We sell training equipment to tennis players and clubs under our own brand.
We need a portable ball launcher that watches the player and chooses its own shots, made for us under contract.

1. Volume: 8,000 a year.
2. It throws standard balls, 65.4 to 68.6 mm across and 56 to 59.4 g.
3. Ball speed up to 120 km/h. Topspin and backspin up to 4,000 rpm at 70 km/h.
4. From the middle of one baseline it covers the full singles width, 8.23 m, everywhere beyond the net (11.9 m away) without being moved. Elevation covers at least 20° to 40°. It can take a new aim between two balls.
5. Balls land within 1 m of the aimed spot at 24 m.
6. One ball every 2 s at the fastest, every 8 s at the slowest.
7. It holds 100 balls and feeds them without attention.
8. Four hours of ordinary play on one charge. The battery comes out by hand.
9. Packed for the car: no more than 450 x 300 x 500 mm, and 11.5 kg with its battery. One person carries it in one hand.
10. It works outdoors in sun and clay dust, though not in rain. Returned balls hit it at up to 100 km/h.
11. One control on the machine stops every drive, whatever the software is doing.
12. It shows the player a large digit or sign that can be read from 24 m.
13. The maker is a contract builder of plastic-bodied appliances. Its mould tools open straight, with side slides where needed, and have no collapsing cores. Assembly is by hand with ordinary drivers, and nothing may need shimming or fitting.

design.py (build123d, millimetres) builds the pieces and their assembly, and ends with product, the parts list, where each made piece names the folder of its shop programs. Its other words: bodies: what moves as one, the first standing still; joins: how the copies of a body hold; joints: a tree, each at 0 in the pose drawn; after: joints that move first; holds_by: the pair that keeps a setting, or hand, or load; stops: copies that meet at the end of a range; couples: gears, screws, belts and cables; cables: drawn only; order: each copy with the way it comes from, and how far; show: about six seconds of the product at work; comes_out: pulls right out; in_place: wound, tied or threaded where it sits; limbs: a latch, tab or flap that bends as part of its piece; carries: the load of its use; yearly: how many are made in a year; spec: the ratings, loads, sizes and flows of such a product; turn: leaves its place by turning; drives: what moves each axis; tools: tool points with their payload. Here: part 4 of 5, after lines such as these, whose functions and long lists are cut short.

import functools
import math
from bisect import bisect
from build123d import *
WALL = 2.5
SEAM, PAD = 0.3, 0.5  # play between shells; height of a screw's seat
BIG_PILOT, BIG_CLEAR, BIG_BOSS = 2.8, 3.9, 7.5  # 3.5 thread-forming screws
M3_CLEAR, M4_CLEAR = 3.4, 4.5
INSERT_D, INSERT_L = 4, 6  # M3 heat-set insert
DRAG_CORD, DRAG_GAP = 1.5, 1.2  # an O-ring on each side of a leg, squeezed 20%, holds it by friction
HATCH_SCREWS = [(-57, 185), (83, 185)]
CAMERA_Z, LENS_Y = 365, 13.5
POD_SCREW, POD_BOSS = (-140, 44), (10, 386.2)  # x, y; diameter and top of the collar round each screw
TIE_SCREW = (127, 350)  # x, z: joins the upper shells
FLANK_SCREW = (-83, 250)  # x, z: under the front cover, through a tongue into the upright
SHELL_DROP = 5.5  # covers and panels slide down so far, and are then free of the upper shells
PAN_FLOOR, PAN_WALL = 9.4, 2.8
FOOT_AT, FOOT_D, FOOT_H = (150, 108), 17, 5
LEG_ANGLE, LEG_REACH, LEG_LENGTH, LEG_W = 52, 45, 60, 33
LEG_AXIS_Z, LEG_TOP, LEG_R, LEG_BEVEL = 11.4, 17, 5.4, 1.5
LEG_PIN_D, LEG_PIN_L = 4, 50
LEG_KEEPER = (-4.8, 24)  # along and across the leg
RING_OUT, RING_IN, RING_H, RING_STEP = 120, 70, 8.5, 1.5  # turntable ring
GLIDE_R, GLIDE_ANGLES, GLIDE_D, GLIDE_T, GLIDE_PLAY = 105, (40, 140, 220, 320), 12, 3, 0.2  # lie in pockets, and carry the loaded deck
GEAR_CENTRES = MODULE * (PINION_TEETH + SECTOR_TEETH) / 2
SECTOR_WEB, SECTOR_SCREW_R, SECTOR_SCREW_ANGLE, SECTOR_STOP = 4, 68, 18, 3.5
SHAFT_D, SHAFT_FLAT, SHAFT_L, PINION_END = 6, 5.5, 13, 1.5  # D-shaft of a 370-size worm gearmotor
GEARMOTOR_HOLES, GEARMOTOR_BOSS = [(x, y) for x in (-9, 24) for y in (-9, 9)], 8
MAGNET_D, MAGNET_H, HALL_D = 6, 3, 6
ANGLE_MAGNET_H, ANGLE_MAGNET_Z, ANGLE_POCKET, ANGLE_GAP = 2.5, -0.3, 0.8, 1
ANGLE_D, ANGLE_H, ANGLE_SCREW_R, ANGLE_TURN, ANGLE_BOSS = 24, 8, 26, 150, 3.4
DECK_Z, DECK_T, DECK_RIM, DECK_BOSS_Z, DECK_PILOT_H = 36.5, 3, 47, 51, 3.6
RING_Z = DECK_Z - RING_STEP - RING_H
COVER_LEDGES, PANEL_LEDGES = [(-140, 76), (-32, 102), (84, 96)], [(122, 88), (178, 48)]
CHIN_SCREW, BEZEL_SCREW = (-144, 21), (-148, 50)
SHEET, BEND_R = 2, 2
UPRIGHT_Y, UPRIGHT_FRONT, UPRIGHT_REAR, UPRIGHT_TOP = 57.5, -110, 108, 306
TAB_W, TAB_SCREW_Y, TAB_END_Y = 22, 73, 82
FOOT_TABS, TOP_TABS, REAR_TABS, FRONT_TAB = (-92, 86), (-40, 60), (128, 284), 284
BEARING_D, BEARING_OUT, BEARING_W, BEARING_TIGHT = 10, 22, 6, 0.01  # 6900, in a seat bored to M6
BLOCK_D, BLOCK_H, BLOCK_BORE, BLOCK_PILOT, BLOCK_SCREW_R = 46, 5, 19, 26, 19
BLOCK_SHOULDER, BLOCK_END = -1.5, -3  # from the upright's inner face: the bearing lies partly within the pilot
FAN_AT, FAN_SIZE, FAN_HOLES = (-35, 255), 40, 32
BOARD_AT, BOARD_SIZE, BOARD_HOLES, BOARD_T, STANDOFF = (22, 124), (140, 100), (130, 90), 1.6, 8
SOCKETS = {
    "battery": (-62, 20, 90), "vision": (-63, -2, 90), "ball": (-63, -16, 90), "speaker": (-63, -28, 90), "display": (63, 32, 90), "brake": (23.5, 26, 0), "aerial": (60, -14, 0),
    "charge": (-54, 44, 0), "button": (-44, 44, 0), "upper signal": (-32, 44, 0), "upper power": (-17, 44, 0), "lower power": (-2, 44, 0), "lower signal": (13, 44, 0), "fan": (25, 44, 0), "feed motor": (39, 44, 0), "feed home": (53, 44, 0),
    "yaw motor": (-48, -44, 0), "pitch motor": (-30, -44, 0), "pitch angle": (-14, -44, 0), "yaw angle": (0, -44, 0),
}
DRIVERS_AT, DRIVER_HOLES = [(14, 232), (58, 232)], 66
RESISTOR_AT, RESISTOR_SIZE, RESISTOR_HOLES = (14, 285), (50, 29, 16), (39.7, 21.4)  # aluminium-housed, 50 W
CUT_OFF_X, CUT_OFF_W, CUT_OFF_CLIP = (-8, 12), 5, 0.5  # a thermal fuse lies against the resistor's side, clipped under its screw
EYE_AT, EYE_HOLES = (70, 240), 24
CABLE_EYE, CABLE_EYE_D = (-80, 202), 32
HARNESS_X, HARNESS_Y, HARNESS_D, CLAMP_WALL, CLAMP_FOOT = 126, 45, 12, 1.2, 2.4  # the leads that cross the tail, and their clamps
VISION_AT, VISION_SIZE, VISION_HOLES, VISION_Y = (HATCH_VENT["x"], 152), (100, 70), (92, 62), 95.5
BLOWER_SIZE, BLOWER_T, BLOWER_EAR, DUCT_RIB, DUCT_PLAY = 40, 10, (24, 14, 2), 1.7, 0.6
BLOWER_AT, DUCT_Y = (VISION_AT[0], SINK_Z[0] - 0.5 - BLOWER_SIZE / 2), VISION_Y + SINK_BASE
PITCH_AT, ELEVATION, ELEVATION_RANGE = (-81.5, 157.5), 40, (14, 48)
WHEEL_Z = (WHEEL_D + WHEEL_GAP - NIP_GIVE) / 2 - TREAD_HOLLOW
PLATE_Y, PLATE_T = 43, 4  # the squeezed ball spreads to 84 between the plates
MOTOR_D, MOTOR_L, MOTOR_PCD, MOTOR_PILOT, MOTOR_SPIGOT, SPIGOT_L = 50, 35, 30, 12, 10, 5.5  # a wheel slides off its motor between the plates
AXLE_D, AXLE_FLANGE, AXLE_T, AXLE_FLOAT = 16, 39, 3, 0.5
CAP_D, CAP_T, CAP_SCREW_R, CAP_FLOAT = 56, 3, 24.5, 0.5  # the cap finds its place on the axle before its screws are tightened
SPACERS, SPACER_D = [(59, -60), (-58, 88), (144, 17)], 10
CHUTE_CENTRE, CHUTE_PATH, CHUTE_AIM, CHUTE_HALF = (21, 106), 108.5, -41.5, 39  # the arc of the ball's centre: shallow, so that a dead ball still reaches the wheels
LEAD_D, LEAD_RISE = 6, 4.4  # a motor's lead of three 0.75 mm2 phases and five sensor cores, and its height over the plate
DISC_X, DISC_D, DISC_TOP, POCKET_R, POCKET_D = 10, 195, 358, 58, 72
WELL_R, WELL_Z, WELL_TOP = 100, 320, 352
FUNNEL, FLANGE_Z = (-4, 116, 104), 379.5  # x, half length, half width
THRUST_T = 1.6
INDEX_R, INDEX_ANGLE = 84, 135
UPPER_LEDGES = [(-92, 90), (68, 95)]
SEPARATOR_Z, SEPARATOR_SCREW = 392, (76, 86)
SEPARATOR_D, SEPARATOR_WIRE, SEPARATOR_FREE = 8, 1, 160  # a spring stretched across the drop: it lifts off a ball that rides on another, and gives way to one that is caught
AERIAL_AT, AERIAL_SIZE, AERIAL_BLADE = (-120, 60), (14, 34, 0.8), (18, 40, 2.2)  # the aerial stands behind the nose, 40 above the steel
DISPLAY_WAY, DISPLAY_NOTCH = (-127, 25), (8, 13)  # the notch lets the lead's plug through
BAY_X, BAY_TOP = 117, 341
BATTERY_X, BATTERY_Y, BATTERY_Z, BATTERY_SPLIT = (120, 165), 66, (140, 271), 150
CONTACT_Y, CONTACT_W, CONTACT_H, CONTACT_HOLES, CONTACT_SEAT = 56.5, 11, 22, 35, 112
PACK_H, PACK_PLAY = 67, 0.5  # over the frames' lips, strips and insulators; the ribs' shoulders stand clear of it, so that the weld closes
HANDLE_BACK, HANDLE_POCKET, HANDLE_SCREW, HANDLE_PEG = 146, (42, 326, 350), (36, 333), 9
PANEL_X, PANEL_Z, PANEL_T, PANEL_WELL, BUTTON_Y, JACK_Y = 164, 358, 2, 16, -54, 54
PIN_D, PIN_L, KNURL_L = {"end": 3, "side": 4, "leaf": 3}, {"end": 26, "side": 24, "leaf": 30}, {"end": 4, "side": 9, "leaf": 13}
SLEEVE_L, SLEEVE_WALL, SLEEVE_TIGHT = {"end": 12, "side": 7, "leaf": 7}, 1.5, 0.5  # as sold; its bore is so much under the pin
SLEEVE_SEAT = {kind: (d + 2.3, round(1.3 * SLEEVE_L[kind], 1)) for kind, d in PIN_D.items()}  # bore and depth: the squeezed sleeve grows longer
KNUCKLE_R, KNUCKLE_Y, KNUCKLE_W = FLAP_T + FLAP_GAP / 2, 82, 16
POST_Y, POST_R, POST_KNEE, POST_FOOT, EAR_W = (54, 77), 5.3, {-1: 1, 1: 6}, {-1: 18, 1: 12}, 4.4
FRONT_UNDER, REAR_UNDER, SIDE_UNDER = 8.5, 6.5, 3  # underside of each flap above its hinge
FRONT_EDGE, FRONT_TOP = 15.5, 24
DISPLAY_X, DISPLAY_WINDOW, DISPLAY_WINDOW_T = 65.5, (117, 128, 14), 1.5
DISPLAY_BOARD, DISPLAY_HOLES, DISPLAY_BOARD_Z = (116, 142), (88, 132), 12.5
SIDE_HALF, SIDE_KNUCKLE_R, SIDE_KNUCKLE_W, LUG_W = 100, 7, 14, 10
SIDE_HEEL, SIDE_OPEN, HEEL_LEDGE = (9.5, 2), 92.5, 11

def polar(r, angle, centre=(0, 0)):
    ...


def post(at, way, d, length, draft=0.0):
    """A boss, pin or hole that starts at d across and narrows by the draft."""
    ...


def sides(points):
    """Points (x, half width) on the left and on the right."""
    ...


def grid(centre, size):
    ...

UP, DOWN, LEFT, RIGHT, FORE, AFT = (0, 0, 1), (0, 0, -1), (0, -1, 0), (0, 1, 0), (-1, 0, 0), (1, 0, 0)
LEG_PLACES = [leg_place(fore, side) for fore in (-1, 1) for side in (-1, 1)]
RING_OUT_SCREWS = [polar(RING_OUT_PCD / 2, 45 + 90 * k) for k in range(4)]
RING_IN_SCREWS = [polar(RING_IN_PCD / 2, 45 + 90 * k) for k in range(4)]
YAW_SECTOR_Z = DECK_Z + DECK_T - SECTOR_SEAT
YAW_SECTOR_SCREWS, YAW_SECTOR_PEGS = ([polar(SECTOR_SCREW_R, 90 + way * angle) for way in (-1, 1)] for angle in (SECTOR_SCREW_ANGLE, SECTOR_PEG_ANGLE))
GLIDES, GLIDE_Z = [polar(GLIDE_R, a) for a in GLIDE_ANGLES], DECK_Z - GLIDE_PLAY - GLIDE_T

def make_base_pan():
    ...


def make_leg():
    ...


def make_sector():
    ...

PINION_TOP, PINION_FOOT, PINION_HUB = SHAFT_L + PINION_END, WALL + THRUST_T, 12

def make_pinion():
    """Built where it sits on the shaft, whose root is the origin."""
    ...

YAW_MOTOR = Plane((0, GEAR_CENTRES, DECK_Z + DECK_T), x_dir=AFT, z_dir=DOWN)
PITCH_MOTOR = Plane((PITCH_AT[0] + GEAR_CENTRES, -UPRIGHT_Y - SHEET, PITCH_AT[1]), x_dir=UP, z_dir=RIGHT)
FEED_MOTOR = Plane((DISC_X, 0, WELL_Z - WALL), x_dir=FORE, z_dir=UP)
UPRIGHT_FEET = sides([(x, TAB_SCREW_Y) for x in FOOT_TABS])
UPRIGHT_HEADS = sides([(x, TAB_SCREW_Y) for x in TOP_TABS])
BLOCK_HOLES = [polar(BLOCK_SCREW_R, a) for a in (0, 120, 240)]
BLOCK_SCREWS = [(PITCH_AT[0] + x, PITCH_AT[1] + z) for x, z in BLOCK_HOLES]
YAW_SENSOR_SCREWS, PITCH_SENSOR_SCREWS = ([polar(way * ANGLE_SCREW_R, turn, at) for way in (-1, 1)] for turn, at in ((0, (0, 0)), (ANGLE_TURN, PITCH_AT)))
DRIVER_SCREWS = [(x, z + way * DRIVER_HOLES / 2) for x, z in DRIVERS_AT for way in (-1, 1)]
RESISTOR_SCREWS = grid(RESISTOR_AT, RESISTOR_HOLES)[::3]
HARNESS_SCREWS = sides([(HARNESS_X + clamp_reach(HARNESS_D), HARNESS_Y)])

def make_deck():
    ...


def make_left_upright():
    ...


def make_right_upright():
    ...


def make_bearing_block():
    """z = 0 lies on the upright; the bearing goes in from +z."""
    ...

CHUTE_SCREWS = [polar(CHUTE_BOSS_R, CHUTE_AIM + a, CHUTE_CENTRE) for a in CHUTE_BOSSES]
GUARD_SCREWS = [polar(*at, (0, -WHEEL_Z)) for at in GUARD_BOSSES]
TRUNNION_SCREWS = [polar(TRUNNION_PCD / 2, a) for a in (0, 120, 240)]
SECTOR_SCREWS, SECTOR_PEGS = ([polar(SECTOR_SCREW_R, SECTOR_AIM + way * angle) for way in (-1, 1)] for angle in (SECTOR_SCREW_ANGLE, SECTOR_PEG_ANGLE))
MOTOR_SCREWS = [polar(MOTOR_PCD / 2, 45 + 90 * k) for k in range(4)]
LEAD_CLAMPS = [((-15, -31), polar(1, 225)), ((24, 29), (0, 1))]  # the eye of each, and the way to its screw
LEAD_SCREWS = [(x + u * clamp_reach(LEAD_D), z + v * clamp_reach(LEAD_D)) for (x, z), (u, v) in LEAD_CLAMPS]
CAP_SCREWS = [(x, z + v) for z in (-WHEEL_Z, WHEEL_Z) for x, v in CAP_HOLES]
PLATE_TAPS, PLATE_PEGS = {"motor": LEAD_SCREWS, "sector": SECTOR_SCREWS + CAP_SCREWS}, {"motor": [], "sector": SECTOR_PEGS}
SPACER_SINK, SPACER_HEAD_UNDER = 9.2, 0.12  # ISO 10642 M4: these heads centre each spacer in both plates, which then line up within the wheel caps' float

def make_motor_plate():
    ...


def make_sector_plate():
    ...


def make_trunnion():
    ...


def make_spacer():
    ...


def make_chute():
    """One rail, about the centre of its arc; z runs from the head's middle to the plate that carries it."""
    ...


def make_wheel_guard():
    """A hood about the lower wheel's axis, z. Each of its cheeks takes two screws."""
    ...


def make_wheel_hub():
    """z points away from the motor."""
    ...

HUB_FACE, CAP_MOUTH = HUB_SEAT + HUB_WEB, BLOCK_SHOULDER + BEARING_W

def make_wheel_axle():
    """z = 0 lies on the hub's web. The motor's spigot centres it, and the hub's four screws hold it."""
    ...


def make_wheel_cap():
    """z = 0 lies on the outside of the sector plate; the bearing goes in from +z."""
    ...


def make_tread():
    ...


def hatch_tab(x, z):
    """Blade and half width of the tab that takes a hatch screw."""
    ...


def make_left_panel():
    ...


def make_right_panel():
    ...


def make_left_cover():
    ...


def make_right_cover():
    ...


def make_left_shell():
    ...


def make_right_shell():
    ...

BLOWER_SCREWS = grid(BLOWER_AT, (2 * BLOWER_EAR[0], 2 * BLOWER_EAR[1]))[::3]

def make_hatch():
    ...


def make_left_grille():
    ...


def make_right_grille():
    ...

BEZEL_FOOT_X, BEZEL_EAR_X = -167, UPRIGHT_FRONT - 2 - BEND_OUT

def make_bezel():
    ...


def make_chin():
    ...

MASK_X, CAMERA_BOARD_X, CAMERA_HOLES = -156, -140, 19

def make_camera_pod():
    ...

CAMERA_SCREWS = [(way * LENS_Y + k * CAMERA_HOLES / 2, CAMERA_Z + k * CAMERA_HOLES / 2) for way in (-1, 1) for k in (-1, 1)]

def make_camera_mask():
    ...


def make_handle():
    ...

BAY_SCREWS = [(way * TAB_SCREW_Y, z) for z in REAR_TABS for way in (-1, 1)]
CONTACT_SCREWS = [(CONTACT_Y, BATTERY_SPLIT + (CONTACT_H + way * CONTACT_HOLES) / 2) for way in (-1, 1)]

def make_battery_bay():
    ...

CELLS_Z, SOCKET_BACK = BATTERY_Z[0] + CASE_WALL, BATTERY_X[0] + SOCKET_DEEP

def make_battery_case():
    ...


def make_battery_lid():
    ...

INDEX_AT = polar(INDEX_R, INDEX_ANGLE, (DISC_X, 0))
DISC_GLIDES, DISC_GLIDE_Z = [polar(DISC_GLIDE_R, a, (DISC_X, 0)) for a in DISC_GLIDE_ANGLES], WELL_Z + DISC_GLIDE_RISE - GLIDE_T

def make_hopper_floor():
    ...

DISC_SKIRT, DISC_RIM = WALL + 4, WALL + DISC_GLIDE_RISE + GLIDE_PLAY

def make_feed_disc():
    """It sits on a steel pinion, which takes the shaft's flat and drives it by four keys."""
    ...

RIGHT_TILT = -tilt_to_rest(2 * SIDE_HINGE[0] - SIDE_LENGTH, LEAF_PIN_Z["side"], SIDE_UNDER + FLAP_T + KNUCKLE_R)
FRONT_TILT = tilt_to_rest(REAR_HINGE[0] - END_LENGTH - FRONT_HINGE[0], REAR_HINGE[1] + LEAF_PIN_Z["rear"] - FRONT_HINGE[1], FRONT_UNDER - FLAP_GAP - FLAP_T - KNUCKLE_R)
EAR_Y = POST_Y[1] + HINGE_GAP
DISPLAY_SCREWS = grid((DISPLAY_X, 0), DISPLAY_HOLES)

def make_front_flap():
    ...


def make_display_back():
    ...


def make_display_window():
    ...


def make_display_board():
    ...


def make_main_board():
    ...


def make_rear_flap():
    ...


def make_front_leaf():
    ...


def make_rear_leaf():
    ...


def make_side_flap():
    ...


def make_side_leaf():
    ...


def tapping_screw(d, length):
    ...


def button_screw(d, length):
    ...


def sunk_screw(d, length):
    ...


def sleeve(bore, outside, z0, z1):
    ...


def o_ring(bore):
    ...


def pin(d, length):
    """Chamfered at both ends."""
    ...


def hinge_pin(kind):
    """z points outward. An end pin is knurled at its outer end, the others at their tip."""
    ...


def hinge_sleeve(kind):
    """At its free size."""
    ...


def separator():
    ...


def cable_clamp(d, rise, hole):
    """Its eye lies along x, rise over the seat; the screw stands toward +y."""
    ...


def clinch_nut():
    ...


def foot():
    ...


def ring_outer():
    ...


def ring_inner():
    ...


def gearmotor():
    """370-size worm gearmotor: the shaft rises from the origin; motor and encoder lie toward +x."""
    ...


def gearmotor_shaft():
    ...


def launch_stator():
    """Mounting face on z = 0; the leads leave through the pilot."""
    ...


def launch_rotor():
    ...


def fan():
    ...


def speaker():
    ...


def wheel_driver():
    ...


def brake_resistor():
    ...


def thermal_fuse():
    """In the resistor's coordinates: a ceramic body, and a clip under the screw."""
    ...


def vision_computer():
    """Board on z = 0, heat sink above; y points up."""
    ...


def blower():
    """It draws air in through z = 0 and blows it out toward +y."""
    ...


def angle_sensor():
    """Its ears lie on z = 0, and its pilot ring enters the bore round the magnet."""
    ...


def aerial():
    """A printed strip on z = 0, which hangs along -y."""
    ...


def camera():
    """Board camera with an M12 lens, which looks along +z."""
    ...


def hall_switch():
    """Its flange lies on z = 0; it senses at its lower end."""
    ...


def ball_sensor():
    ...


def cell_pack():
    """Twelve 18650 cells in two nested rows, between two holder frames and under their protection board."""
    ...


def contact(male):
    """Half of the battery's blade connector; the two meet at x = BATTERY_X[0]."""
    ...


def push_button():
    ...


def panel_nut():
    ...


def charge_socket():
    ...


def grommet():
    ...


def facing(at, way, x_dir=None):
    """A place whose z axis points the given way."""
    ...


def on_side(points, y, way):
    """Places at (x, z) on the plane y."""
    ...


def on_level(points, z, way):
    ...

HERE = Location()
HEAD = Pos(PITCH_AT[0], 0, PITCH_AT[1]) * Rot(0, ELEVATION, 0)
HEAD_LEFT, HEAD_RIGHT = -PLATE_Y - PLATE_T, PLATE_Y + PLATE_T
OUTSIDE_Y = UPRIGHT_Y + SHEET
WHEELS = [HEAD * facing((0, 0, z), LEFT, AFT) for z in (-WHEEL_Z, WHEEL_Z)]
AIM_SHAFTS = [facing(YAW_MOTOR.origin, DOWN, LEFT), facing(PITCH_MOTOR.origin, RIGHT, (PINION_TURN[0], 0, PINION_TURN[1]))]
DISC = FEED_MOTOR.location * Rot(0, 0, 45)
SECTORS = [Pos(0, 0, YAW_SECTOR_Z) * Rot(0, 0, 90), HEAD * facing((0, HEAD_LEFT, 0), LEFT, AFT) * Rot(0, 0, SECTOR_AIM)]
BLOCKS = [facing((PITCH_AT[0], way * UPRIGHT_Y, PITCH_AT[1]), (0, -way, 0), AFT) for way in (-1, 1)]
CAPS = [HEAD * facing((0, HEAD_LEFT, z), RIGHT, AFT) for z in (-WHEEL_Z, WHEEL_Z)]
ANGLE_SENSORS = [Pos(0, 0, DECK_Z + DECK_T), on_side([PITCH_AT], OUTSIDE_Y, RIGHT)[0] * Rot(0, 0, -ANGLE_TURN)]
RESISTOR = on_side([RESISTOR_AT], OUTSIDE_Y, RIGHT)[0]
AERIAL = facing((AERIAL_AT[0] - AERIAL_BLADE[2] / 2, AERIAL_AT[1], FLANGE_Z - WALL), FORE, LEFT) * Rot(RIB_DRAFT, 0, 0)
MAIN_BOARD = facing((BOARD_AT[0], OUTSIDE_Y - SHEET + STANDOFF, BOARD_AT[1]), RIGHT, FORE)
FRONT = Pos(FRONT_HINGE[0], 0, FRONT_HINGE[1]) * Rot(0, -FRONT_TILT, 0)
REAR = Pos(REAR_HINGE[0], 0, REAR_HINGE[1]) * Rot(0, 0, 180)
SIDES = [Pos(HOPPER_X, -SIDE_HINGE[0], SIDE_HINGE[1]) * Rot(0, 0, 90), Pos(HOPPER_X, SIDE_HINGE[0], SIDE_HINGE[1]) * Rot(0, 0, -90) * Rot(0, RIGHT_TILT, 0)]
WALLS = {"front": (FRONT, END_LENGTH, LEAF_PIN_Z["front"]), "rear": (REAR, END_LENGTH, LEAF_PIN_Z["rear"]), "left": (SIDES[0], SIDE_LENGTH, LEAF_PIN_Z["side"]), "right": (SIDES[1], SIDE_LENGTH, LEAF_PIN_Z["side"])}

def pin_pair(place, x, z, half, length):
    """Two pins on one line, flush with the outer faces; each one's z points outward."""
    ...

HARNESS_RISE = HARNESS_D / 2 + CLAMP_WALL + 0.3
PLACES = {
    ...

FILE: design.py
    "Foot pad": [at * Pos(LEG_REACH, 0, FOOT_H - LEG_AXIS_Z) for at in LEG_PLACES],
    "Leg pin": [at * facing((0, -LEG_PIN_L / 2, 0), RIGHT) for at in LEG_PLACES],
    "Leg ring": [ring for at in LEG_PLACES for ring in pin_pair(at, 0, 0, LEG_W / 2 + DRAG_GAP - 0.1, DRAG_GAP / 2)],
    "Glide": on_level(GLIDES, GLIDE_Z, UP),
    "Keeper washer": [at * facing((LEG_KEEPER[0], way * LEG_KEEPER[1], PAN_FLOOR - LEG_AXIS_Z), DOWN) for at in LEG_PLACES for way in (-1, 1)],
    "Keeper screw": [at * facing((LEG_KEEPER[0], way * LEG_KEEPER[1], PAN_FLOOR - LEG_AXIS_Z - 1), DOWN) for at in LEG_PLACES for way in (-1, 1)],
    "Sector": SECTORS,
    "Angle magnet": [at * Pos(0, 0, ANGLE_MAGNET_Z) for at in ANGLE_SENSORS],
    "Yaw sector screw": on_level(YAW_SECTOR_SCREWS, YAW_SECTOR_Z + SECTOR_WEB, UP),
    "Base screw": on_level(RING_OUT_SCREWS, RING_Z - 3, DOWN),
    # chassis
    "Deck screw": on_level(RING_IN_SCREWS, DECK_Z + DECK_T, UP),
    "Aim motor": [YAW_MOTOR.location, PITCH_MOTOR.location],
    "Aim shaft": AIM_SHAFTS,
    "Pinion": [*AIM_SHAFTS, DISC],
    "Shaft screw": [at * Pos(0, 0, PINION_TOP) for at in AIM_SHAFTS],
    "Disc screw": [DISC * Pos(0, 0, PINION_TOP + WALL)],
    "Harness clamp": [facing((*at, DECK_BOSS_Z), UP, LEFT) for at in sides([(HARNESS_X, HARNESS_Y)])],
    "Harness screw": on_level(HARNESS_SCREWS, DECK_BOSS_Z + CLAMP_FOOT, UP),
    "Gearmotor screw": [motor.location * Pos(*at, t) for motor, t in ((YAW_MOTOR, DECK_T), (PITCH_MOTOR, SHEET), (FEED_MOTOR, WALL)) for at in GEARMOTOR_HOLES],
    "Hall switch": on_level([INDEX_AT], WELL_Z - WALL, DOWN),
    "Angle sensor": ANGLE_SENSORS,
    "Chin screw": on_level(sides([CHIN_SCREW]), DECK_Z - PAD - WALL, DOWN),
    "Bezel screw": on_level(sides([BEZEL_SCREW]), DECK_BOSS_Z + WALL, UP) + [facing((BEZEL_EAR_X + SHEET, way * TAB_SCREW_Y, FRONT_TAB), AFT) for way in (-1, 1)],
    "Upright screw": on_level(sorted(UPRIGHT_FEET, key=lambda at: at[1]), DECK_BOSS_Z + SHEET, UP),
    "Clinch nut": on_level(sorted(UPRIGHT_HEADS, key=lambda at: at[1]), UPRIGHT_TOP - SHEET, DOWN),
    "Bearing block": BLOCKS,
    "Bearing outer": [at * Pos(0, 0, BLOCK_SHOULDER) for at in BLOCKS + CAPS],
    "Bearing inner": [at * Pos(0, 0, BLOCK_SHOULDER) for at in BLOCKS + CAPS],
    "Block screw": on_side(BLOCK_SCREWS, -OUTSIDE_Y, LEFT) + on_side(BLOCK_SCREWS, OUTSIDE_Y, RIGHT),
    "Standoff": on_side(grid(BOARD_AT, BOARD_HOLES), UPRIGHT_Y, RIGHT),
    "Board screw": on_side(grid(BOARD_AT, BOARD_HOLES), UPRIGHT_Y + STANDOFF + BOARD_T, RIGHT),
    "Wheel driver": on_side(DRIVERS_AT, OUTSIDE_Y, RIGHT),
    "Driver screw": on_side(DRIVER_SCREWS, OUTSIDE_Y + 2.5, RIGHT),
    "Resistor screw": on_side(RESISTOR_SCREWS[:1], OUTSIDE_Y + 2.5, RIGHT) + on_side(RESISTOR_SCREWS[1:], OUTSIDE_Y + 2.5 + CUT_OFF_CLIP, RIGHT),
    "Fan screw": on_side(grid(FAN_AT, (FAN_HOLES, FAN_HOLES)), OUTSIDE_Y + 8.5, RIGHT),
    "Speaker screw": on_side(grid(FAN_AT, (FAN_HOLES, FAN_HOLES)), -OUTSIDE_Y - 2.5, LEFT),
    "Sensor screw": on_side([(EYE_AT[0], EYE_AT[1] + way * EYE_HOLES / 2) for way in (-1, 1)], -OUTSIDE_Y - 2.5, LEFT) + on_side(PITCH_SENSOR_SCREWS, OUTSIDE_Y + 2.5, RIGHT),
    "Yaw sensor screw": on_level(YAW_SENSOR_SCREWS, DECK_Z + DECK_T + 2.5, UP),
    # head
    "Trunnion": [HEAD * facing((0, y, 0), way, AFT) for y, way in ((HEAD_LEFT, LEFT), (HEAD_RIGHT, RIGHT))],
    "Trunnion screw": [HEAD * at for y, way in ((-PLATE_Y - 0.09, RIGHT), (PLATE_Y + 0.09, LEFT)) for at in on_side(TRUNNION_SCREWS, y, way)],
    "Spacer": [HEAD * at for at in on_side(SPACERS, 0, LEFT)],
    "Spacer screw": [HEAD * at for at in on_side(SPACERS, HEAD_LEFT + SPACER_HEAD_UNDER, LEFT) + on_side(SPACERS, HEAD_RIGHT - SPACER_HEAD_UNDER, RIGHT)],
    "Chute": [HEAD * facing((CHUTE_CENTRE[0], 0, CHUTE_CENTRE[1]), way, AFT) * Rot(0, 0, turn) for way, turn in ((LEFT, CHUTE_AIM), (RIGHT, -CHUTE_AIM))],
    "Chute screw": [HEAD * at for at in on_side(CHUTE_SCREWS, HEAD_LEFT, LEFT) + on_side(CHUTE_SCREWS, HEAD_RIGHT, RIGHT)],
    "Guard screw": [HEAD * at for at in on_side(GUARD_SCREWS, HEAD_LEFT, LEFT) + on_side(GUARD_SCREWS, HEAD_RIGHT, RIGHT)],
    "Pitch sector screw": [HEAD * at for at in on_side(SECTOR_SCREWS, HEAD_LEFT - SECTOR_WEB, LEFT)],
    "Launch stator": [at * Pos(0, 0, -PLATE_Y) for at in WHEELS],
    "Launch rotor": [at * Pos(0, 0, -PLATE_Y) for at in WHEELS],
    "Stator screw": [at * facing((*p, -HEAD_RIGHT), DOWN) for at in WHEELS for p in MOTOR_SCREWS],
    "Lead clamp": [HEAD * facing((x, HEAD_RIGHT, z), RIGHT, (-v, 0, u)) for (x, z), (u, v) in LEAD_CLAMPS],
    "Clamp screw": [HEAD * at for at in on_side(LEAD_SCREWS, HEAD_RIGHT + CLAMP_FOOT, RIGHT)],
    "Wheel hub": WHEELS,
    "Tread": WHEELS,
    "Wheel axle": [at * Pos(0, 0, HUB_FACE) for at in WHEELS],
    "Hub screw": [at * Pos(*p, HUB_FACE + AXLE_T) for at in WHEELS for p in MOTOR_SCREWS],
    "Wheel cap": CAPS,
    "Cap screw": [HEAD * at for at in on_side(CAP_SCREWS, HEAD_LEFT - CAP_T, LEFT)],
    # feeder
    "Floor screw": on_level(UPRIGHT_HEADS, UPRIGHT_TOP + WALL, UP),
    "Index magnet": [DISC * Pos(*polar(INDEX_R, 45 + 90 * k), DISC_SKIRT) for k in range(4)],
    "Disc glide": on_level(DISC_GLIDES, DISC_GLIDE_Z, UP),
    "Separator screw": on_level(sides([SEPARATOR_SCREW]), SEPARATOR_Z + SEPARATOR_WIRE, UP),
    # shells
    "Bay screw": [facing((UPRIGHT_REAR - SHEET, *at), FORE) for at in BAY_SCREWS],
    "Contact screw": [facing((CONTACT_SEAT - WALL, *at), FORE) for at in CONTACT_SCREWS],
    "Handle screw": [facing((BAY_X, way * HANDLE_SCREW[0], HANDLE_SCREW[1]), FORE) for way in (-1, 1)],
    "Panel nut": [facing((PANEL_X - PANEL_T, y, PANEL_Z), FORE, UP) for y in (BUTTON_Y, JACK_Y)],
    "Panel screw": on_level(sides(PANEL_LEDGES), DECK_Z - PAD - WALL, DOWN),
    "Flank screw": on_side([FLANK_SCREW], -OUTSIDE_Y - WALL, LEFT) + on_side([FLANK_SCREW], OUTSIDE_Y + WALL, RIGHT),
    "Cover screw": on_level(sides(COVER_LEDGES), DECK_Z - PAD - WALL, DOWN),
    "Shell screw": on_level(sides(UPPER_LEDGES), FLANGE_Z + PAD + WALL, UP) + on_side([TIE_SCREW], -WALL - SEAM / 3, LEFT),
    "Pod screw": on_level(sides([POD_SCREW]), FLANGE_Z + WALL, UP),
    "Camera screw": [facing((CAMERA_BOARD_X + BOARD_T, *at), AFT) for at in CAMERA_SCREWS],
    "Hatch insert": [facing((x, -hatch_tab(x, z)[1], z), LEFT) for x, z in HATCH_SCREWS],
    "Hatch screw": [facing((x, -hatch_tab(x, z)[1] - 2.4, z), LEFT) for x, z in HATCH_SCREWS],
    "Vision screw": on_side(grid(VISION_AT, VISION_HOLES), BOARD_T - VISION_Y, RIGHT),
    "Blower screw": on_side(BLOWER_SCREWS, -DUCT_Y, RIGHT),
    # hopper walls
    "Display screw": [FRONT * at for at in on_level(DISPLAY_SCREWS, FRONT_UNDER + 2.5, DOWN)],
    "Side flap": SIDES,
    "Side leaf": SIDES,
    "End pin": [at for place in (FRONT, REAR) for at in pin_pair(place, 0, 0, EAR_Y + EAR_W, PIN_L["end"])],
    "Side pin": [at for place in SIDES for at in pin_pair(place, 0, 0, SIDE_HALF, PIN_L["side"])],
    "Leaf pin": [at for place, length, z in WALLS.values() for at in pin_pair(place, length, z, KNUCKLE_Y, PIN_L["leaf"])],

    "End sleeve": [at for place in (FRONT, REAR) for at in pin_pair(place, 0, 0, -POST_Y[0], SLEEVE_SEAT["end"][1])[::-1]],
    "Side sleeve": [at for place in SIDES for at in pin_pair(place, 0, 0, SIDE_HALF - 0.1, SLEEVE_SEAT["side"][1])],
    "Leaf sleeve": [at for place, length, z in WALLS.values() for at in pin_pair(place, length, z, KNUCKLE_Y, SLEEVE_SEAT["leaf"][1])],
}


def placed(name, piece):
    return [at * piece for at in PLACES[name]]


if __name__ == "__main__":
    head_screw, big, small, small_long, small_short = (tapping_screw(*size) for size in ((4.8, 16), (3.5, 13), (2.9, 9.5), (2.9, 13), (2.9, 6.5)))
    m3, m4, magnet, glide = button_screw(3, 8), button_screw(4, 10), post((0, 0, 0), UP, MAGNET_D, MAGNET_H), post((0, 0, 0), UP, GLIDE_D, GLIDE_T)
    assembly = Compound(children=[
        make_base_pan(),  # Base pan-1
        *placed("Leg", make_leg()),  # Leg
        *placed("Foot pad", foot()),  # Foot pad
        *placed("Leg pin", pin(LEG_PIN_D, LEG_PIN_L)),  # Leg pin
        *placed("Leg ring", o_ring(LEG_PIN_D)),  # Leg ring
        *placed("Glide", glide),  # Glide
        *placed("Keeper washer", sleeve(4.3, 12, 0, 1)),  # Keeper washer
        *placed("Keeper screw", big),  # Keeper screw
        *placed("Sector", make_sector()),  # Sector
        *placed("Angle magnet", post((0, 0, 0), UP, MAGNET_D, ANGLE_MAGNET_H)),  # Angle magnet
        *placed("Yaw sector screw", small_long),  # Yaw sector screw
        Pos(0, 0, RING_Z) * ring_outer(),  # Turntable outer-1
        Pos(0, 0, RING_Z) * ring_inner(),  # Turntable inner-1
        *placed("Base screw", m4),  # Base screw
        make_deck(),  # Deck-1
        *placed("Deck screw", m4),  # Deck screw
        *placed("Aim motor", gearmotor()),  # Aim motor
        *placed("Aim shaft", gearmotor_shaft()),  # Aim shaft
        *placed("Pinion", make_pinion()),  # Pinion
        *placed("Shaft screw", m3),  # Shaft screw
        *placed("Gearmotor screw", m3),  # Gearmotor screw
        *placed("Hall switch", hall_switch()),  # Hall switch
        *placed("Angle sensor", angle_sensor()),  # Angle sensor
        *placed("Harness clamp", cable_clamp(HARNESS_D, HARNESS_RISE, BIG_CLEAR)),  # Harness clamp
        *placed("Harness screw", big),  # Harness screw
        make_chin(),  # Chin-1
        *placed("Chin screw", big),  # Chin screw
        make_left_upright(),  # Left upright-1
        make_right_upright(),  # Right upright-1
        *placed("Upright screw", big),  # Upright screw
        *placed("Clinch nut", clinch_nut()),  # Clinch nut
        *placed("Standoff", sleeve(3, 4.2, 0, STANDOFF)),  # Standoff
        facing((CABLE_EYE[0], UPRIGHT_Y, CABLE_EYE[1]), RIGHT) * grommet(),  # Grommet-1
        *placed("Bearing block", make_bearing_block()),  # Bearing block
        *placed("Block screw", m3),  # Block screw
        *placed("Bearing outer", sleeve(18.2, BEARING_OUT, 0, BEARING_W) + sleeve(13.9, 18.3, 0.3, BEARING_W - 0.3)),  # Bearing outer
        *placed("Bearing inner", sleeve(BEARING_D, 13.8, 0, BEARING_W)),  # Bearing inner
        HEAD * facing((0, HEAD_RIGHT, 0), LEFT, AFT) * make_motor_plate(),  # Motor plate-1
        HEAD * facing((0, -PLATE_Y, 0), LEFT, AFT) * make_sector_plate(),  # Sector plate-1
        *placed("Trunnion", make_trunnion()),  # Trunnion
        *placed("Trunnion screw", sunk_screw(3, 8)),  # Trunnion screw
        *placed("Spacer", make_spacer()),  # Spacer
        *placed("Spacer screw", sunk_screw(4, 12)),  # Spacer screw
        *placed("Chute", make_chute()),  # Chute
        *placed("Chute screw", head_screw),  # Chute screw
        WHEELS[0] * make_wheel_guard(),  # Wheel guard-1
        *placed("Guard screw", head_screw),  # Guard screw
        *placed("Pitch sector screw", m3),  # Pitch sector screw
        *placed("Launch stator", launch_stator()),  # Launch stator
        *placed("Launch rotor", launch_rotor()),  # Launch rotor
        *placed("Stator screw", m4),  # Stator screw
        *placed("Lead clamp", cable_clamp(LEAD_D, LEAD_RISE, M3_CLEAR)),  # Lead clamp
        *placed("Clamp screw", button_screw(3, 6)),  # Clamp screw
        *placed("Wheel hub", make_wheel_hub()),  # Wheel hub
        *placed("Tread", make_tread()),  # Tread
        *placed("Wheel axle", make_wheel_axle()),  # Wheel axle
        *placed("Hub screw", button_screw(4, 12)),  # Hub screw
        *placed("Wheel cap", make_wheel_cap()),  # Wheel cap
        *placed("Cap screw", m3),  # Cap screw
        make_bezel(),  # Bezel-1
        *placed("Bezel screw", big),  # Bezel screw
        MAIN_BOARD * make_main_board(),  # Main board-1
        *placed("Board screw", button_screw(3, 6)),  # Board screw
        *placed("Wheel driver", wheel_driver()),  # Wheel driver
        *placed("Driver screw", small_short),  # Driver screw
        RESISTOR * brake_resistor(),  # Brake resistor-1
        RESISTOR * thermal_fuse(),  # Thermal fuse-1
        *placed("Resistor screw", small_short),  # Resistor screw
        on_side([FAN_AT], OUTSIDE_Y, RIGHT)[0] * fan(),  # Fan-1
        *placed("Fan screw", small_long),  # Fan screw
        on_side([FAN_AT], -OUTSIDE_Y, LEFT)[0] * speaker(),  # Speaker-1
        *placed("Speaker screw", small_short),  # Speaker screw
        on_side([EYE_AT], -OUTSIDE_Y, LEFT)[0] * ball_sensor(),  # Ball sensor-1
        *placed("Sensor screw", small_short),  # Sensor screw
        *placed("Yaw sensor screw", small),  # Yaw sensor screw
        make_hopper_floor(),  # Hopper floor-1
        AERIAL * aerial(),  # Aerial-1
        *placed("Floor screw", button_screw(4, 8)),  # Floor screw
        FEED_MOTOR.location * gearmotor(),  # Feed motor-1
        DISC * gearmotor_shaft(),  # Feed shaft-1
        Pos(DISC_X, 0, WELL_Z) * sleeve(6.4, 12, 0, THRUST_T),  # Thrust washer-1
        *placed("Disc glide", glide),  # Disc glide
        DISC * make_feed_disc(),  # Feed disc-1
        *placed("Disc screw", button_screw(3, 10)),  # Disc screw
        *placed("Index magnet", magnet),  # Index magnet
        Pos(SEPARATOR_SCREW[0], 0, SEPARATOR_Z) * separator(),  # Separator-1
        *placed("Separator screw", small),  # Separator screw
        make_battery_bay(),  # Battery bay-1
        *placed("Bay screw", big),  # Bay screw
        contact(True),  # Bay contact-1
        *placed("Contact screw", small),  # Contact screw
        make_handle(),  # Handle-1
        *placed("Handle screw", big),  # Handle screw
        facing((PANEL_X, BUTTON_Y, PANEL_Z), AFT, RIGHT) * push_button(),  # Power button-1
        facing((PANEL_X, JACK_Y, PANEL_Z), AFT, RIGHT) * charge_socket(),  # Charge socket-1
        *placed("Panel nut", panel_nut()),  # Panel nut
        make_battery_case(),  # Battery case-1
        make_battery_lid(),  # Battery lid-1
        Pos(sum(BATTERY_X) / 2, 0, CELLS_Z) * cell_pack(),  # Cell pack-1
        contact(False),  # Battery contact-1
        make_left_panel(),  # Left panel-1
        make_right_panel(),  # Right panel-1
        *placed("Panel screw", big),  # Panel screw
        *placed("Flank screw", tapping_screw(3.5, 9.5)),  # Flank screw
        make_left_cover(),  # Left cover-1
        make_right_cover(),  # Right cover-1
        *placed("Cover screw", big),  # Cover screw
        make_left_shell(),  # Left shell-1
        make_right_shell(),  # Right shell-1
        *placed("Shell screw", big),  # Shell screw
        make_left_grille(),  # Left grille-1
        make_right_grille(),  # Right grille-1
        make_hatch(),  # Hatch-1
        *placed("Hatch insert", sleeve(3, INSERT_D, -INSERT_L, 0)),  # Hatch insert
        *placed("Hatch screw", m3),  # Hatch screw
        on_side([VISION_AT], BOARD_T - VISION_Y, LEFT)[0] * vision_computer(),  # Vision computer-1
        on_side([BLOWER_AT], -DUCT_Y, LEFT)[0] * blower(),  # Vision blower-1
        *placed("Blower screw", small),  # Blower screw
        *placed("Vision screw", small),  # Vision screw
        make_camera_pod(),  # Camera pod-1
        *placed("Pod screw", small),  # Pod screw
        make_camera_mask(),  # Camera mask-1
        facing((CAMERA_BOARD_X, -LENS_Y, CAMERA_Z), FORE, DOWN) * Rot(0, 0, 180) * camera(),  # Main camera-1
        facing((CAMERA_BOARD_X, LENS_Y, CAMERA_Z), FORE, DOWN) * camera(),  # Second camera-1
        *placed("Camera screw", tapping_screw(2.2, 6.5)),  # Camera screw
        FRONT * make_front_flap(),  # Front flap-1
        FRONT * Pos(DISPLAY_X, 0, FRONT_TOP - DISPLAY_WINDOW_T) * make_display_window(),  # Display window-1
        FRONT * Pos(DISPLAY_X, 0, DISPLAY_BOARD_Z) * make_display_board(),  # Display board-1
        FRONT * make_display_back(),  # Display back-1
        *placed("Display screw", small),  # Display screw
        FRONT * make_front_leaf(),  # Front leaf-1
        REAR * make_rear_flap(),  # Rear flap-1
        REAR * make_rear_leaf(),  # Rear leaf-1
        *placed("Side flap", make_side_flap()),  # Side flap
        *placed("Side leaf", make_side_leaf()),  # Side leaf
        *placed("End pin", hinge_pin("end")),  # End pin
        *placed("End sleeve", hinge_sleeve("end")),  # End sleeve
        *placed("Side pin", hinge_pin("side")),  # Side pin
        *placed("Side sleeve", hinge_sleeve("side")),  # Side sleeve
        *placed("Leaf pin", hinge_pin("leaf")),  # Leaf pin
        *placed("Leaf sleeve", hinge_sleeve("leaf")),  # Leaf sleeve
    ])


# ================================================================ cables
def lead(d, *corners, finish="grey rubber"):
    """A cable of straight runs and bends. A corner is a point of the body, or (link, point)."""
    links, at = zip(*((c[0], Vector(c[1])) if isinstance(c, tuple) and isinstance(c[0], str) else ("yaw", Vector(c)) for c in corners))
    ways = [(b - a).normalized() for a, b in zip(at, at[1:])]
    through = [(links[0], at[0], ways[0])]
    for link, p, a, b in zip(links[1:], at[1:], ways, ways[1:]):
        back = 3.2 * d * math.tan(math.radians(a.get_angle(b)) / 2)
        through += [(link, p - a * back, a), (link, p + b * back, b)]
    return {"d": d, "finish": finish, "through": [[link, list(p), list(way)] for link, p, way in (*through, (links[-1], at[-1], ways[-1]))]}


def twin(d, apart, *corners, colours=("red", "black")):
    """Cores side by side."""
    shifted = lambda c, by: (c[0], c[1] + by) if isinstance(c, tuple) and isinstance(c[0], str) else Vector(c) + by
    return [lead(d, *(shifted(c, Vector(apart) * (1.1 * d * ((len(colours) - 1) / 2 - k))) for c in corners), finish=f"{colour} rubber") for k, colour in enumerate(colours)]


def plugged(socket, y):
    """The first run of a lead: from its socket on the main board out to y."""
    at = (MAIN_BOARD * Pos(*SOCKETS[socket][:2], BOARD_T)).position
    return at, (at.X, y, at.Z)


def on_driver(k, dx, dz, y):
    """The last run of a lead: from y down onto a wheel driver's terminals."""
    x, z = DRIVERS_AT[k]
    return (x + dx, y, z + dz), (x + dx, OUTSIDE_Y + 10, z + dz)


def on_head(x, z):
    return "pitch", (HEAD * Pos(x, HEAD_RIGHT + LEAD_RISE, z)).position


def at_eye(dx, dz, y=HEAD_RIGHT + LEAD_RISE):
    return CABLE_EYE[0] + dx, y, CABLE_EYE[1] + dz


def across_tail(dx, dz, right, left):
    """A run through both harness clamps."""
    return [(HARNESS_X + dx, y, DECK_BOSS_Z + HARNESS_RISE + dz) for y in (right, -left)]


def on_display(x, z):
    return "front flap", (FRONT * Pos(x, DISPLAY_WAY[1], z)).position


def to_resistor(x, y, z):
    return (RESISTOR * Pos(x, y, z)).position


VISION_PLUG_Y, PACK_TOP, RESISTOR_END, CUT_OFF_Y = -VISION_Y - 3, CELLS_Z + PACK_H + 2.5, -RESISTOR_SIZE[0] / 2, -8 - CUT_OFF_W / 2
CABLES = [
    *twin(3, (0.7, 0.7, 0), *(("battery", Vector(at)) for at in ((154.3, 26, PACK_TOP), (154.3, 26, 230), (SOCKET_BACK - 1, CONTACT_Y, 230), (SOCKET_BACK - 1, CONTACT_Y, BATTERY_SPLIT + CONTACT_H)))),
    *twin(3, UP, *((BAY_X - 3.5, y, BATTERY_SPLIT + CONTACT_H / 2) for y in (CONTACT_Y + CONTACT_W / 2, 85)), *plugged("battery", 85)[::-1]),
    *twin(1.8, (0.8, 0, 0.6), *plugged("charge", 78), (98, 78, 200), (98, 78, 305), (122, 66, 326), (136, JACK_Y, 332), (141, JACK_Y, PANEL_Z), (PANEL_X - 13, JACK_Y, PANEL_Z)),
    *twin(1.2, (0.8, 0, 0.6), *plugged("button", 75), (92, 75, 205), (92, 75, 305), (108, 60, 330), (117, 38, PANEL_Z + 3), (130, 0, PANEL_Z + 3), (132, BUTTON_Y, PANEL_Z + 2), (PANEL_X - 13, BUTTON_Y, PANEL_Z)),
    # launch wheels
    *twin(3, AFT, *plugged("lower power", 83), *on_driver(0, 10, -24, 83)),
    *twin(3, AFT, *plugged("upper power", 83), *on_driver(1, -10, -24, 83)),
    lead(2.5, *plugged("lower signal", 80), *on_driver(0, -10, -24, 80)),
    lead(2.5, *plugged("upper signal", 80), *on_driver(1, 10, -24, 80)),
    lead(LEAD_D, on_head(0, MOTOR_PILOT / 2 - WHEEL_Z), on_head(0, -46), on_head(-32, -14), at_eye(-9, 1), at_eye(3, 15, 72), (-30, 65, 216), (DRIVERS_AT[0][0] - 17, 65, 216)),
    lead(LEAD_D, on_head(MOTOR_PILOT / 2, WHEEL_Z), on_head(50, WHEEL_Z), on_head(50, 29), on_head(20, 29), at_eye(0, -1), at_eye(0, -1, 95), (-30, 81, 238), (36, 81, 283), *((DRIVERS_AT[1][0] + 12, 65, DRIVERS_AT[1][1] + dz) for dz in (51, 28))),
    # the brake resistor and its thermal fuse, in series
    lead(2.2, *(Vector(at) + Vector(0, 0, 3) for at in plugged("brake", 94)), (-19, 84, 200), (-19, 84, RESISTOR_AT[1] - 8), *(to_resistor(RESISTOR_END - dx, 0, 12) for dx in (14, 0)), finish="red rubber"),
    lead(2.2, *plugged("brake", 98), (-22, 87, 200), (-22, 87, RESISTOR_AT[1]), *(to_resistor(CUT_OFF_X[0] - dx, CUT_OFF_Y, 6.3) for dx in (22, 0)), finish="black rubber"),
    lead(2.2, *(to_resistor(x, y, 3.7) for x, y in ((CUT_OFF_X[0], CUT_OFF_Y), (RESISTOR_END - 12, CUT_OFF_Y), (RESISTOR_END - 12, 4), (RESISTOR_END, 4))), finish="black rubber"),
    # radio
    lead(1.2, *plugged("aerial", 74), (-108, 74, 150), (-108, 74, 305), *((AERIAL * Pos(0, -AERIAL_SIZE[1] - dy, AERIAL_SIZE[2])).position for dy in (16, 4)), finish="black rubber"),
    # yaw, and the two angle sensors
    lead(3.5, *plugged("yaw motor", 82), (97, GEAR_CENTRES, 80), (97, GEAR_CENTRES, 52), (73, GEAR_CENTRES, 52)),
    lead(2.5, *plugged("yaw angle", 79), (-28, 79, 70), (-28, 68, 51), (-12, 38, 50), (0, 22, DECK_Z + DECK_T + 6), (0, ANGLE_D / 2, DECK_Z + DECK_T + 6)),
    lead(2.5, *plugged("pitch angle", 82), (-40, 82, 92), (PITCH_AT[0], OUTSIDE_Y + 6, 125), (PITCH_AT[0], OUTSIDE_Y + 6, PITCH_AT[1] - ANGLE_D / 2)),
    # across the tail to the left side
    lead(3.5, *plugged("pitch motor", 95), (104, 95, 80), *across_tail(2.6, -2.2, 70, 78), (52, -78, 90), (52, -78, 262), *((PITCH_MOTOR.origin.X, -72, z) for z in (262, PITCH_AT[1] + 73))),
    *twin(1.2, (0.6, 0, 0.8), *plugged("speaker", 77), *across_tail(-1.8, 2.8, 70, 68), (42, -68, 100), (42, -64, FAN_AT[1]), (FAN_AT[0] + FAN_SIZE / 2, -OUTSIDE_Y - 1.5, FAN_AT[1])),
    lead(2.5, *plugged("ball", 79), *across_tail(-3.2, -1, 74, 65), (90, -65, 108), (90, -65, EYE_AT[1]), (EYE_AT[0] + 6, -65, EYE_AT[1])),
    lead(4, *plugged("vision", 86), *across_tail(2.6, 2.2, 80, 80), *((VISION_AT[0] + dx, VISION_PLUG_Y, VISION_AT[1]) for dx in (66, 48))),
    *twin(1.2, (0, 1, 0), *((VISION_AT[0] + dx, y, z) for dx, y, z in ((41, VISION_PLUG_Y - 1, VISION_AT[1] - 8), (41, -DUCT_Y - 4, BLOWER_AT[1] + 2), (BLOWER_SIZE / 2, -DUCT_Y - 4, BLOWER_AT[1] + 2)))),
    *(lead(2.5, (CAMERA_BOARD_X + 3.6, y, CAMERA_Z - 4), (CAMERA_BOARD_X + 3.6, y, z), (x - 12, -72, z - 20), (x, -78, 200), *((u, VISION_PLUG_Y, VISION_AT[1] + dz) for u in (x + 25, VISION_AT[0] - 48)))
      for y, z, x, dz in ((-LENS_Y - 6.5, 347, -94, 12), (LENS_Y - 6.5, 341, -99, -12))),
    # up the right side to the feeder and the display
    *twin(1.2, AFT, *plugged("fan", 76), *((FAN_AT[0] + 11, y, FAN_AT[1] - 18.5) for y in (76, OUTSIDE_Y + 8.5))),
    lead(3.5, *plugged("feed motor", 84), (-97, 80, 188), (-97, 68, 307), (-88, 0, 305), (DISC_X - 73, 0, 305)),
    lead(2.5, *plugged("feed home", 76), (-92.5, 73, 186), (-92.5, 66, 311), (INDEX_AT[0] - HALL_D / 2, INDEX_AT[1], 311)),
    *twin(1.1, (0.45, 0.9, 0), *plugged("display", 78), (-104, 78, 175), (-104, 70, 305), (*DISPLAY_WAY, 345), (*DISPLAY_WAY, 388), (-122, DISPLAY_WAY[1], 404), on_display(-3.5, 0), on_display(-3.5, 14.9), on_display(11, 14.9), colours=("red", "white", "black")),
]


# ================================================================ the product
def copies(name, *numbers):
    return [f"{name}-{k}" for k in numbers or range(1, len(PLACES.get(name, [HERE])) + 1)]


def every(*names):
    return [copy for name in names for copy in copies(name)]


def put(what, way=None, travel=30):
    return {"put": what if isinstance(what, list) else [what], **({"from": list(way), "travel": travel} if way else {})}


def slid_up(what, side):
    """A cover or panel comes in from its side, and slides up behind the upper shell."""
    return {"put": [what], "path": [[0, 0, -SHELL_DROP], [0, 130 * side[1], 0]]}


def driven(name, *numbers, travel=20):
    """Steps that bring screws or pins in along their own axes."""
    ways = {}
    for copy in copies(name, *numbers):
        way = PLACES[name][int(copy.rpartition("-")[2]) - 1].z_axis.direction
        ways.setdefault(tuple(round(v, 4) + 0.0 for v in way), []).append(copy)
    return [put(some, way, travel) for way, some in ways.items()]


def made(folder, material, finish, **more):
    return {"folder": folder, "material": material, "finish": finish, **more}


def tapped(d, pitch, holes, z0, z1):
    return [{"male": False, "d": d, "pitch": pitch, "from": [x, y, z0], "to": [x, y, z1]} for x, y in holes]


def unit(name, material, finish, grams, **more):
    return {"bought": name, "material": material, "finish": finish, "grams": grams, **more}


def hinge(name, on, place, x=0, z=0, axis=(0, -1, 0), **more):
    """A hinge at (x, z) of a place; it moves the body of its own name."""
    at = (place * Pos(x, 0, z)).position
    return {"name": name, "type": "hinge", "on": on, "moves": name, "at": list(at), "axis": list((place * Pos(x, 0, z) * Pos(axis)).position - at), **more}


PALE, GREY, DARK, BLACK = "#dcdcdc plastic", "#969696 plastic", "#48484a plastic", "#141414 plastic"
FLAP, FOOTING, SMOKE = "#d0d0d0 plastic", "#b0b0b0 plastic", "#a4a4a8 plastic"
AIM_MOTOR = "DC motor 24 V 8 W with worm gearbox 150:1, 40 rpm, 0.55 N m, with Hall encoder and a 1.5 N m slip clutch at its shaft"
FEED_GEARMOTOR = "DC motor 24 V 10 W with worm gearbox 600:1, 12 rpm, 2.2 N m, with Hall encoder"
LAUNCH_MOTOR = "brushless outrunner motor 5035, 24 V 250 W, 480 rpm/V, with Hall sensors and two sealed ball bearings"
TURNTABLE = "turntable ball bearing ring 120 x 70 x 10"
GEARMOTOR_THREADS, SHAFT_THREAD = tapped(3, 0.5, GEARMOTOR_HOLES, 0, -7), tapped(3, 0.5, [(0, 0)], SHAFT_L, SHAFT_L - 8)
# The metric screws are bought with a locking patch (DIN 267-28), which their names can't say
SCREWS = {
    "TAPPING 4.8x16": ["Chute screw", "Guard screw"],
    "TAPPING 3.5x13": ["Keeper screw", "Chin screw", "Upright screw", "Bezel screw", "Bay screw", "Handle screw", "Panel screw", "Cover screw", "Shell screw", "Harness screw"],
    "TAPPING 3.5x9.5": ["Flank screw"],
    "TAPPING 2.9x13": ["Fan screw", "Yaw sector screw"],
    "TAPPING 2.9x9.5": ["Separator screw", "Contact screw", "Yaw sensor screw", "Vision screw", "Blower screw", "Pod screw", "Display screw"],
    "TAPPING 2.9x6.5": ["Driver screw", "Resistor screw", "Speaker screw", "Sensor screw"],
    "TAPPING 2.2x6.5": ["Camera screw"],
    "ISO7380 M4x10": ["Base screw", "Deck screw", "Stator screw"],
    "ISO7380 M4x8": ["Floor screw"],
    "ISO7380 M4x12": ["Hub screw"],
    "ISO7380 M3x8": ["Shaft screw", "Gearmotor screw", "Block screw", "Hatch screw", "Pitch sector screw", "Cap screw"],
    "ISO7380 M3x10": ["Disc screw"],
    "ISO7380 M3x6": ["Board screw", "Clamp screw"],
    "ISO10642 M3x8": ["Trunnion screw"],
    "ISO10642 M4x12": ["Spacer screw"],
}
FLAP_OPEN = {"front": 90 - FRONT_TILT, "rear": 90, "left": SIDE_OPEN, "right": SIDE_OPEN + RIGHT_TILT}
FLAP_COPY = {"front": "Front flap-1", "rear": "Rear flap-1", "left": "Side flap-1", "right": "Side flap-2"}
LEAF_COPY = {"front": "Front leaf-1", "rear": "Rear leaf-1", "left": "Side leaf-1", "right": "Side leaf-2"}
ROOT_HINGE = {"front": ("End", 1, 2), "rear": ("End", 3, 4), "left": ("Side", 1, 2), "right": ("Side", 3, 4)}
FLAP_PINS, FLAP_SLEEVES = ({wall: copies(f"{kind} {part}", *numbers) for wall, (kind, *numbers) in ROOT_HINGE.items()} for part in ("pin", "sleeve"))
LEAF_PINS, LEAF_SLEEVES = ({wall: copies(f"Leaf {part}", 2 * k + 1, 2 * k + 2) for k, wall in enumerate(WALLS)} for part in ("pin", "sleeve"))
# An end flap holds its pins, and the shells their sleeves; at a side flap it is the other way round.
ON_FLAP, ON_SHELL = ({wall: (a if ROOT_HINGE[wall][0] == "End" else b)[wall] for wall in WALLS} for a, b in ((FLAP_PINS, FLAP_SLEEVES), (FLAP_SLEEVES, FLAP_PINS)))
SHELLS = {wall: [f"{side} shell-1" for side in pair] for wall, pair in zip(WALLS, (("Left", "Right"), ("Right", "Left"), ("Left", "Left"), ("Right", "Right")))}  # at each of a wall's two pins
FLAP_RESTS = {"front": ["Front leaf-1", "Rear flap-1"], "rear": ["Rear leaf-1", "Side flap-1"], "left": ["Side flap-1", "Side flap-2"], "right": ["Side flap-2", "Hopper floor-1"]}
# The walls unfold as they are stacked, each with its leaf, so that the wings are up before the side flaps rise.
UNFOLDING = [(f"{wall} {part}", angle) for wall in WALLS for part, angle in (("flap", FLAP_OPEN[wall]), ("leaf", 180))]
WHEEL_NAMES = ("lower wheel", "upper wheel")
PITCH_RANGE = [e - ELEVATION for e in ELEVATION_RANGE]

product = {
    "name": "Tenniix tennis ball launcher",
    "yearly": 8000,
    "pieces": {
        "Base pan": made("base_pan", "PA6-GF30", FOOTING),
        "Leg": made("leg", "PA6-GF30", "#c0c0c0 plastic"),
        "Sector": made("sector", "PA6-GF30", "black plastic"),
        "Pinion": made("pinion", "sintered steel", "blackened steel"),
        "Deck": made("deck", "PA6-GF30", DARK),
        "Chin": made("chin", "ASA", "#c0c0c0 plastic"),
        "Left upright": made("left_upright", "galvanised steel DX51D", "zinc steel"),
        "Right upright": made("right_upright", "galvanised steel DX51D", "zinc steel"),
        "Bearing block": made("bearing_block", "aluminium 6061-T6", "aluminium", threads=tapped(3, 0.5, BLOCK_HOLES, 0, BLOCK_H)),
        "Motor plate": made("motor_plate", "structural steel S355", "zinc steel", threads=tapped(3, 0.5, LEAD_SCREWS, 0, PLATE_T)),
        "Sector plate": made("sector_plate", "aluminium 5052-H32", "aluminium", threads=tapped(3, 0.5, PLATE_TAPS["sector"], 0, PLATE_T)),
        "Trunnion": made("trunnion", "free-cutting steel 11SMnPb30", "blackened steel"),
        "Spacer": made("spacer", "aluminium 6061-T6", "aluminium"),
        "Chute": made("chute", "PA6-GF30", DARK),
        "Wheel guard": made("wheel_guard", "PA6-GF30", "#808080 plastic"),
        "Wheel hub": made("wheel_hub", "aluminium A380", "aluminium"),
        "Wheel axle": made("wheel_axle", "free-cutting steel 11SMnPb30", "blackened steel"),
        "Wheel cap": made("wheel_cap", "aluminium 6061-T6", "aluminium"),
        "Tread": made("tread", "rubber EPDM", "#858585 rubber"),
        "Bezel": made("bezel", "ASA", DARK),
        "Main board": made("main_board", "FR4", "green plastic"),
        "Hopper floor": made("hopper_floor", "ASA", GREY),
        "Feed disc": made("feed_disc", "PA6-GF30", DARK),
        "Battery bay": made("battery_bay", "PC-ABS V0", DARK),
        "Handle": made("handle", "PA6-GF30", GREY),
        "Battery case": made("battery_case", "PC-ABS V0", "#86c81e plastic"),
        "Battery lid": made("battery_lid", "PC-ABS V0", DARK),
        "Left panel": made("left_panel", "ASA", GREY),
        "Right panel": made("right_panel", "ASA", GREY),
        "Left cover": made("left_cover", "PC", SMOKE),  # the two covers and the display window are smoked and let some light through
        "Right cover": made("right_cover", "PC", SMOKE),
        "Left shell": made("left_shell", "ASA", PALE),
        "Right shell": made("right_shell", "ASA", PALE),
        "Left grille": made("left_grille", "ASA", DARK),
        "Right grille": made("right_grille", "ASA", DARK),
        "Hatch": made("hatch", "ASA", "#8e8e8e plastic"),
        "Camera pod": made("camera_pod", "ASA", PALE),
        "Camera mask": made("camera_mask", "ASA", BLACK),
        "Front flap": made("front_flap", "ASA", PALE),
        "Display window": made("display_window", "PC", "#7a7a7a plastic"),
        "Display board": made("display_board", "FR4", "black plastic"),
        "Display back": made("display_back", "ASA", FLAP),
        "Front leaf": made("front_leaf", "ASA", FLAP),
        "Rear flap": made("rear_flap", "ASA", FLAP),
        "Rear leaf": made("rear_leaf", "ASA", FLAP),
        "Side flap": made("side_flap", "ASA", FLAP),
        "Side leaf": made("side_leaf", "ASA", FLAP),
        **{name: {"bought": size, "finish": "blackened steel" if name == "Hatch screw" else "stainless steel"} for size, names in SCREWS.items() for name in names},
        "Foot pad": {"bought": "FOOT 17x5", "finish": "#b8b8b8 rubber"},
        "Leg pin": {"bought": f"ISO2338 {LEG_PIN_D}x{LEG_PIN_L}", "finish": "stainless steel"},
        **{f"{kind.title()} pin": unit(f"knurled pin {d}x{PIN_L[kind]}, straight knurl {KNURL_L[kind]} long", "stainless steel 420", "stainless steel", round(0.006 * d * d * PIN_L[kind], 1)) for kind, d in PIN_D.items()},
        **{f"{kind.title()} sleeve": unit(f"rubber sleeve {d - SLEEVE_TIGHT:g} x {d - SLEEVE_TIGHT + 2 * SLEEVE_WALL:g} x {SLEEVE_L[kind]}, 70 Shore A", "rubber EPDM", "black rubber" if kind == "end" else "#b8b8b8 rubber", 0.2) for kind, d in PIN_D.items()},
        "Leg ring": {"bought": f"ORING {LEG_PIN_D}x{DRAG_CORD}"},
        **{name: unit("PTFE glide 12 x 3", "PTFE", "white plastic", 0.7) for name in ("Glide", "Disc glide")},
        "Separator": unit(f"extension spring {SEPARATOR_WIRE} x {SEPARATOR_D}, free length {SEPARATOR_FREE}, with reduced loops", "stainless steel 304", "stainless steel", 19),

        "Harness clamp": unit("cable clamp for 12 mm", "PA6", BLACK, 1.4),
        "Lead clamp": unit("cable clamp for 6 mm", "PA6", BLACK, 0.8),
        "Hatch insert": {"bought": f"INSERT M3x{INSERT_L}"},
        "Keeper washer": unit("large washer ISO 7093, M4", "stainless steel 304", "stainless steel", 0.8),
        "Angle magnet": {"bought": f"MAGNET {MAGNET_D}x{ANGLE_MAGNET_H}"},  # magnetised across its diameter
        "Index magnet": {"bought": "MAGNET 6x3"},
        "Clinch nut": {"bought": "CLINCH M4"},
        "Standoff": {"bought": "STANDOFF M3x8"},
        "Bearing outer": {"bought": "BEARING 6900"},
        "Bearing inner": {"bought": "BEARING 6900"},
        "Thrust washer": {"bought": "NYLON M6"},
        "Power button": unit("latching push button 30 V 1 A, M8x1", "brass C360", "stainless steel", 3, threads=[{"male": True, "d": 8, "pitch": 1, "from": [0, 0, 0], "to": [0, 0, -9]}]),
        "Charge socket": {"bought": "JACK 5.5x2.1"},
        "Panel nut": {"bought": "ISO4035 M8x1"},
        "Grommet": unit(f"open grommet for a {CABLE_EYE_D} mm hole", "rubber EPDM", "black rubber", 3),
        "Turntable outer": unit(TURNTABLE, "aluminium 6061-T6", "aluminium", 105, threads=tapped(4, 0.7, RING_OUT_SCREWS, 0, RING_H)),
        "Turntable inner": unit(TURNTABLE, "aluminium 6061-T6", "aluminium", 80, threads=tapped(4, 0.7, RING_IN_SCREWS, RING_STEP + RING_H, RING_STEP)),
        "Aim motor": unit(AIM_MOTOR, "zinc", "zinc steel", 165, threads=GEARMOTOR_THREADS),
        "Aim shaft": unit(AIM_MOTOR, "steel C45", "steel", 6, threads=SHAFT_THREAD),
        "Feed motor": unit(FEED_GEARMOTOR, "zinc", "zinc steel", 170, threads=GEARMOTOR_THREADS),
        "Feed shaft": unit(FEED_GEARMOTOR, "steel C45", "steel", 6, threads=SHAFT_THREAD),
        "Launch stator": unit(LAUNCH_MOTOR, "steel C45", "copper", 215, threads=tapped(4, 0.7, MOTOR_SCREWS, 0, 7)),
        "Launch rotor": unit(LAUNCH_MOTOR, "steel C45", "blackened steel", 165, threads=tapped(4, 0.7, MOTOR_SCREWS, MOTOR_L, MOTOR_L - 7)),
        "Wheel driver": unit("brushless motor driver 24 V 30 A, with Hall inputs, braking and heat sink", "aluminium 6063-T6", "black paint", 55),
        "Brake resistor": unit("aluminium-housed resistor 1.5 ohm 50 W, with leads", "aluminium 6063-T6", "aluminium", 32),
        "Thermal fuse": unit("thermal fuse 113 C 25 A, with mounting clip and leads", "bakelite", "white plastic", 3),
        "Angle sensor": unit("absolute magnetic angle sensor 3.3 V, 14 bit, SSI, flanged", "PBT-GF30", BLACK, 7),
        "Aerial": unit("self-adhesive printed aerial 2.4 GHz, with U.FL lead", "FR4", BLACK, 2),
        "Hall switch": unit("Hall switch 5 V, open collector, 6 mm barrel", "PBT-GF30", BLACK, 2),
        "Ball sensor": unit("reflective photo sensor 5 V, open collector", "ABS", BLACK, 6),
        "Fan": unit("fan 40 mm 5 V 0.8 W", "PBT-GF30", BLACK, 15),
        "Vision blower": unit("blower fan 40 x 10 mm, 5 V 0.6 W", "PBT-GF30", BLACK, 12),
        "Speaker": unit("speaker 40 mm, 4 ohm 3 W", "steel DC01", BLACK, 28),
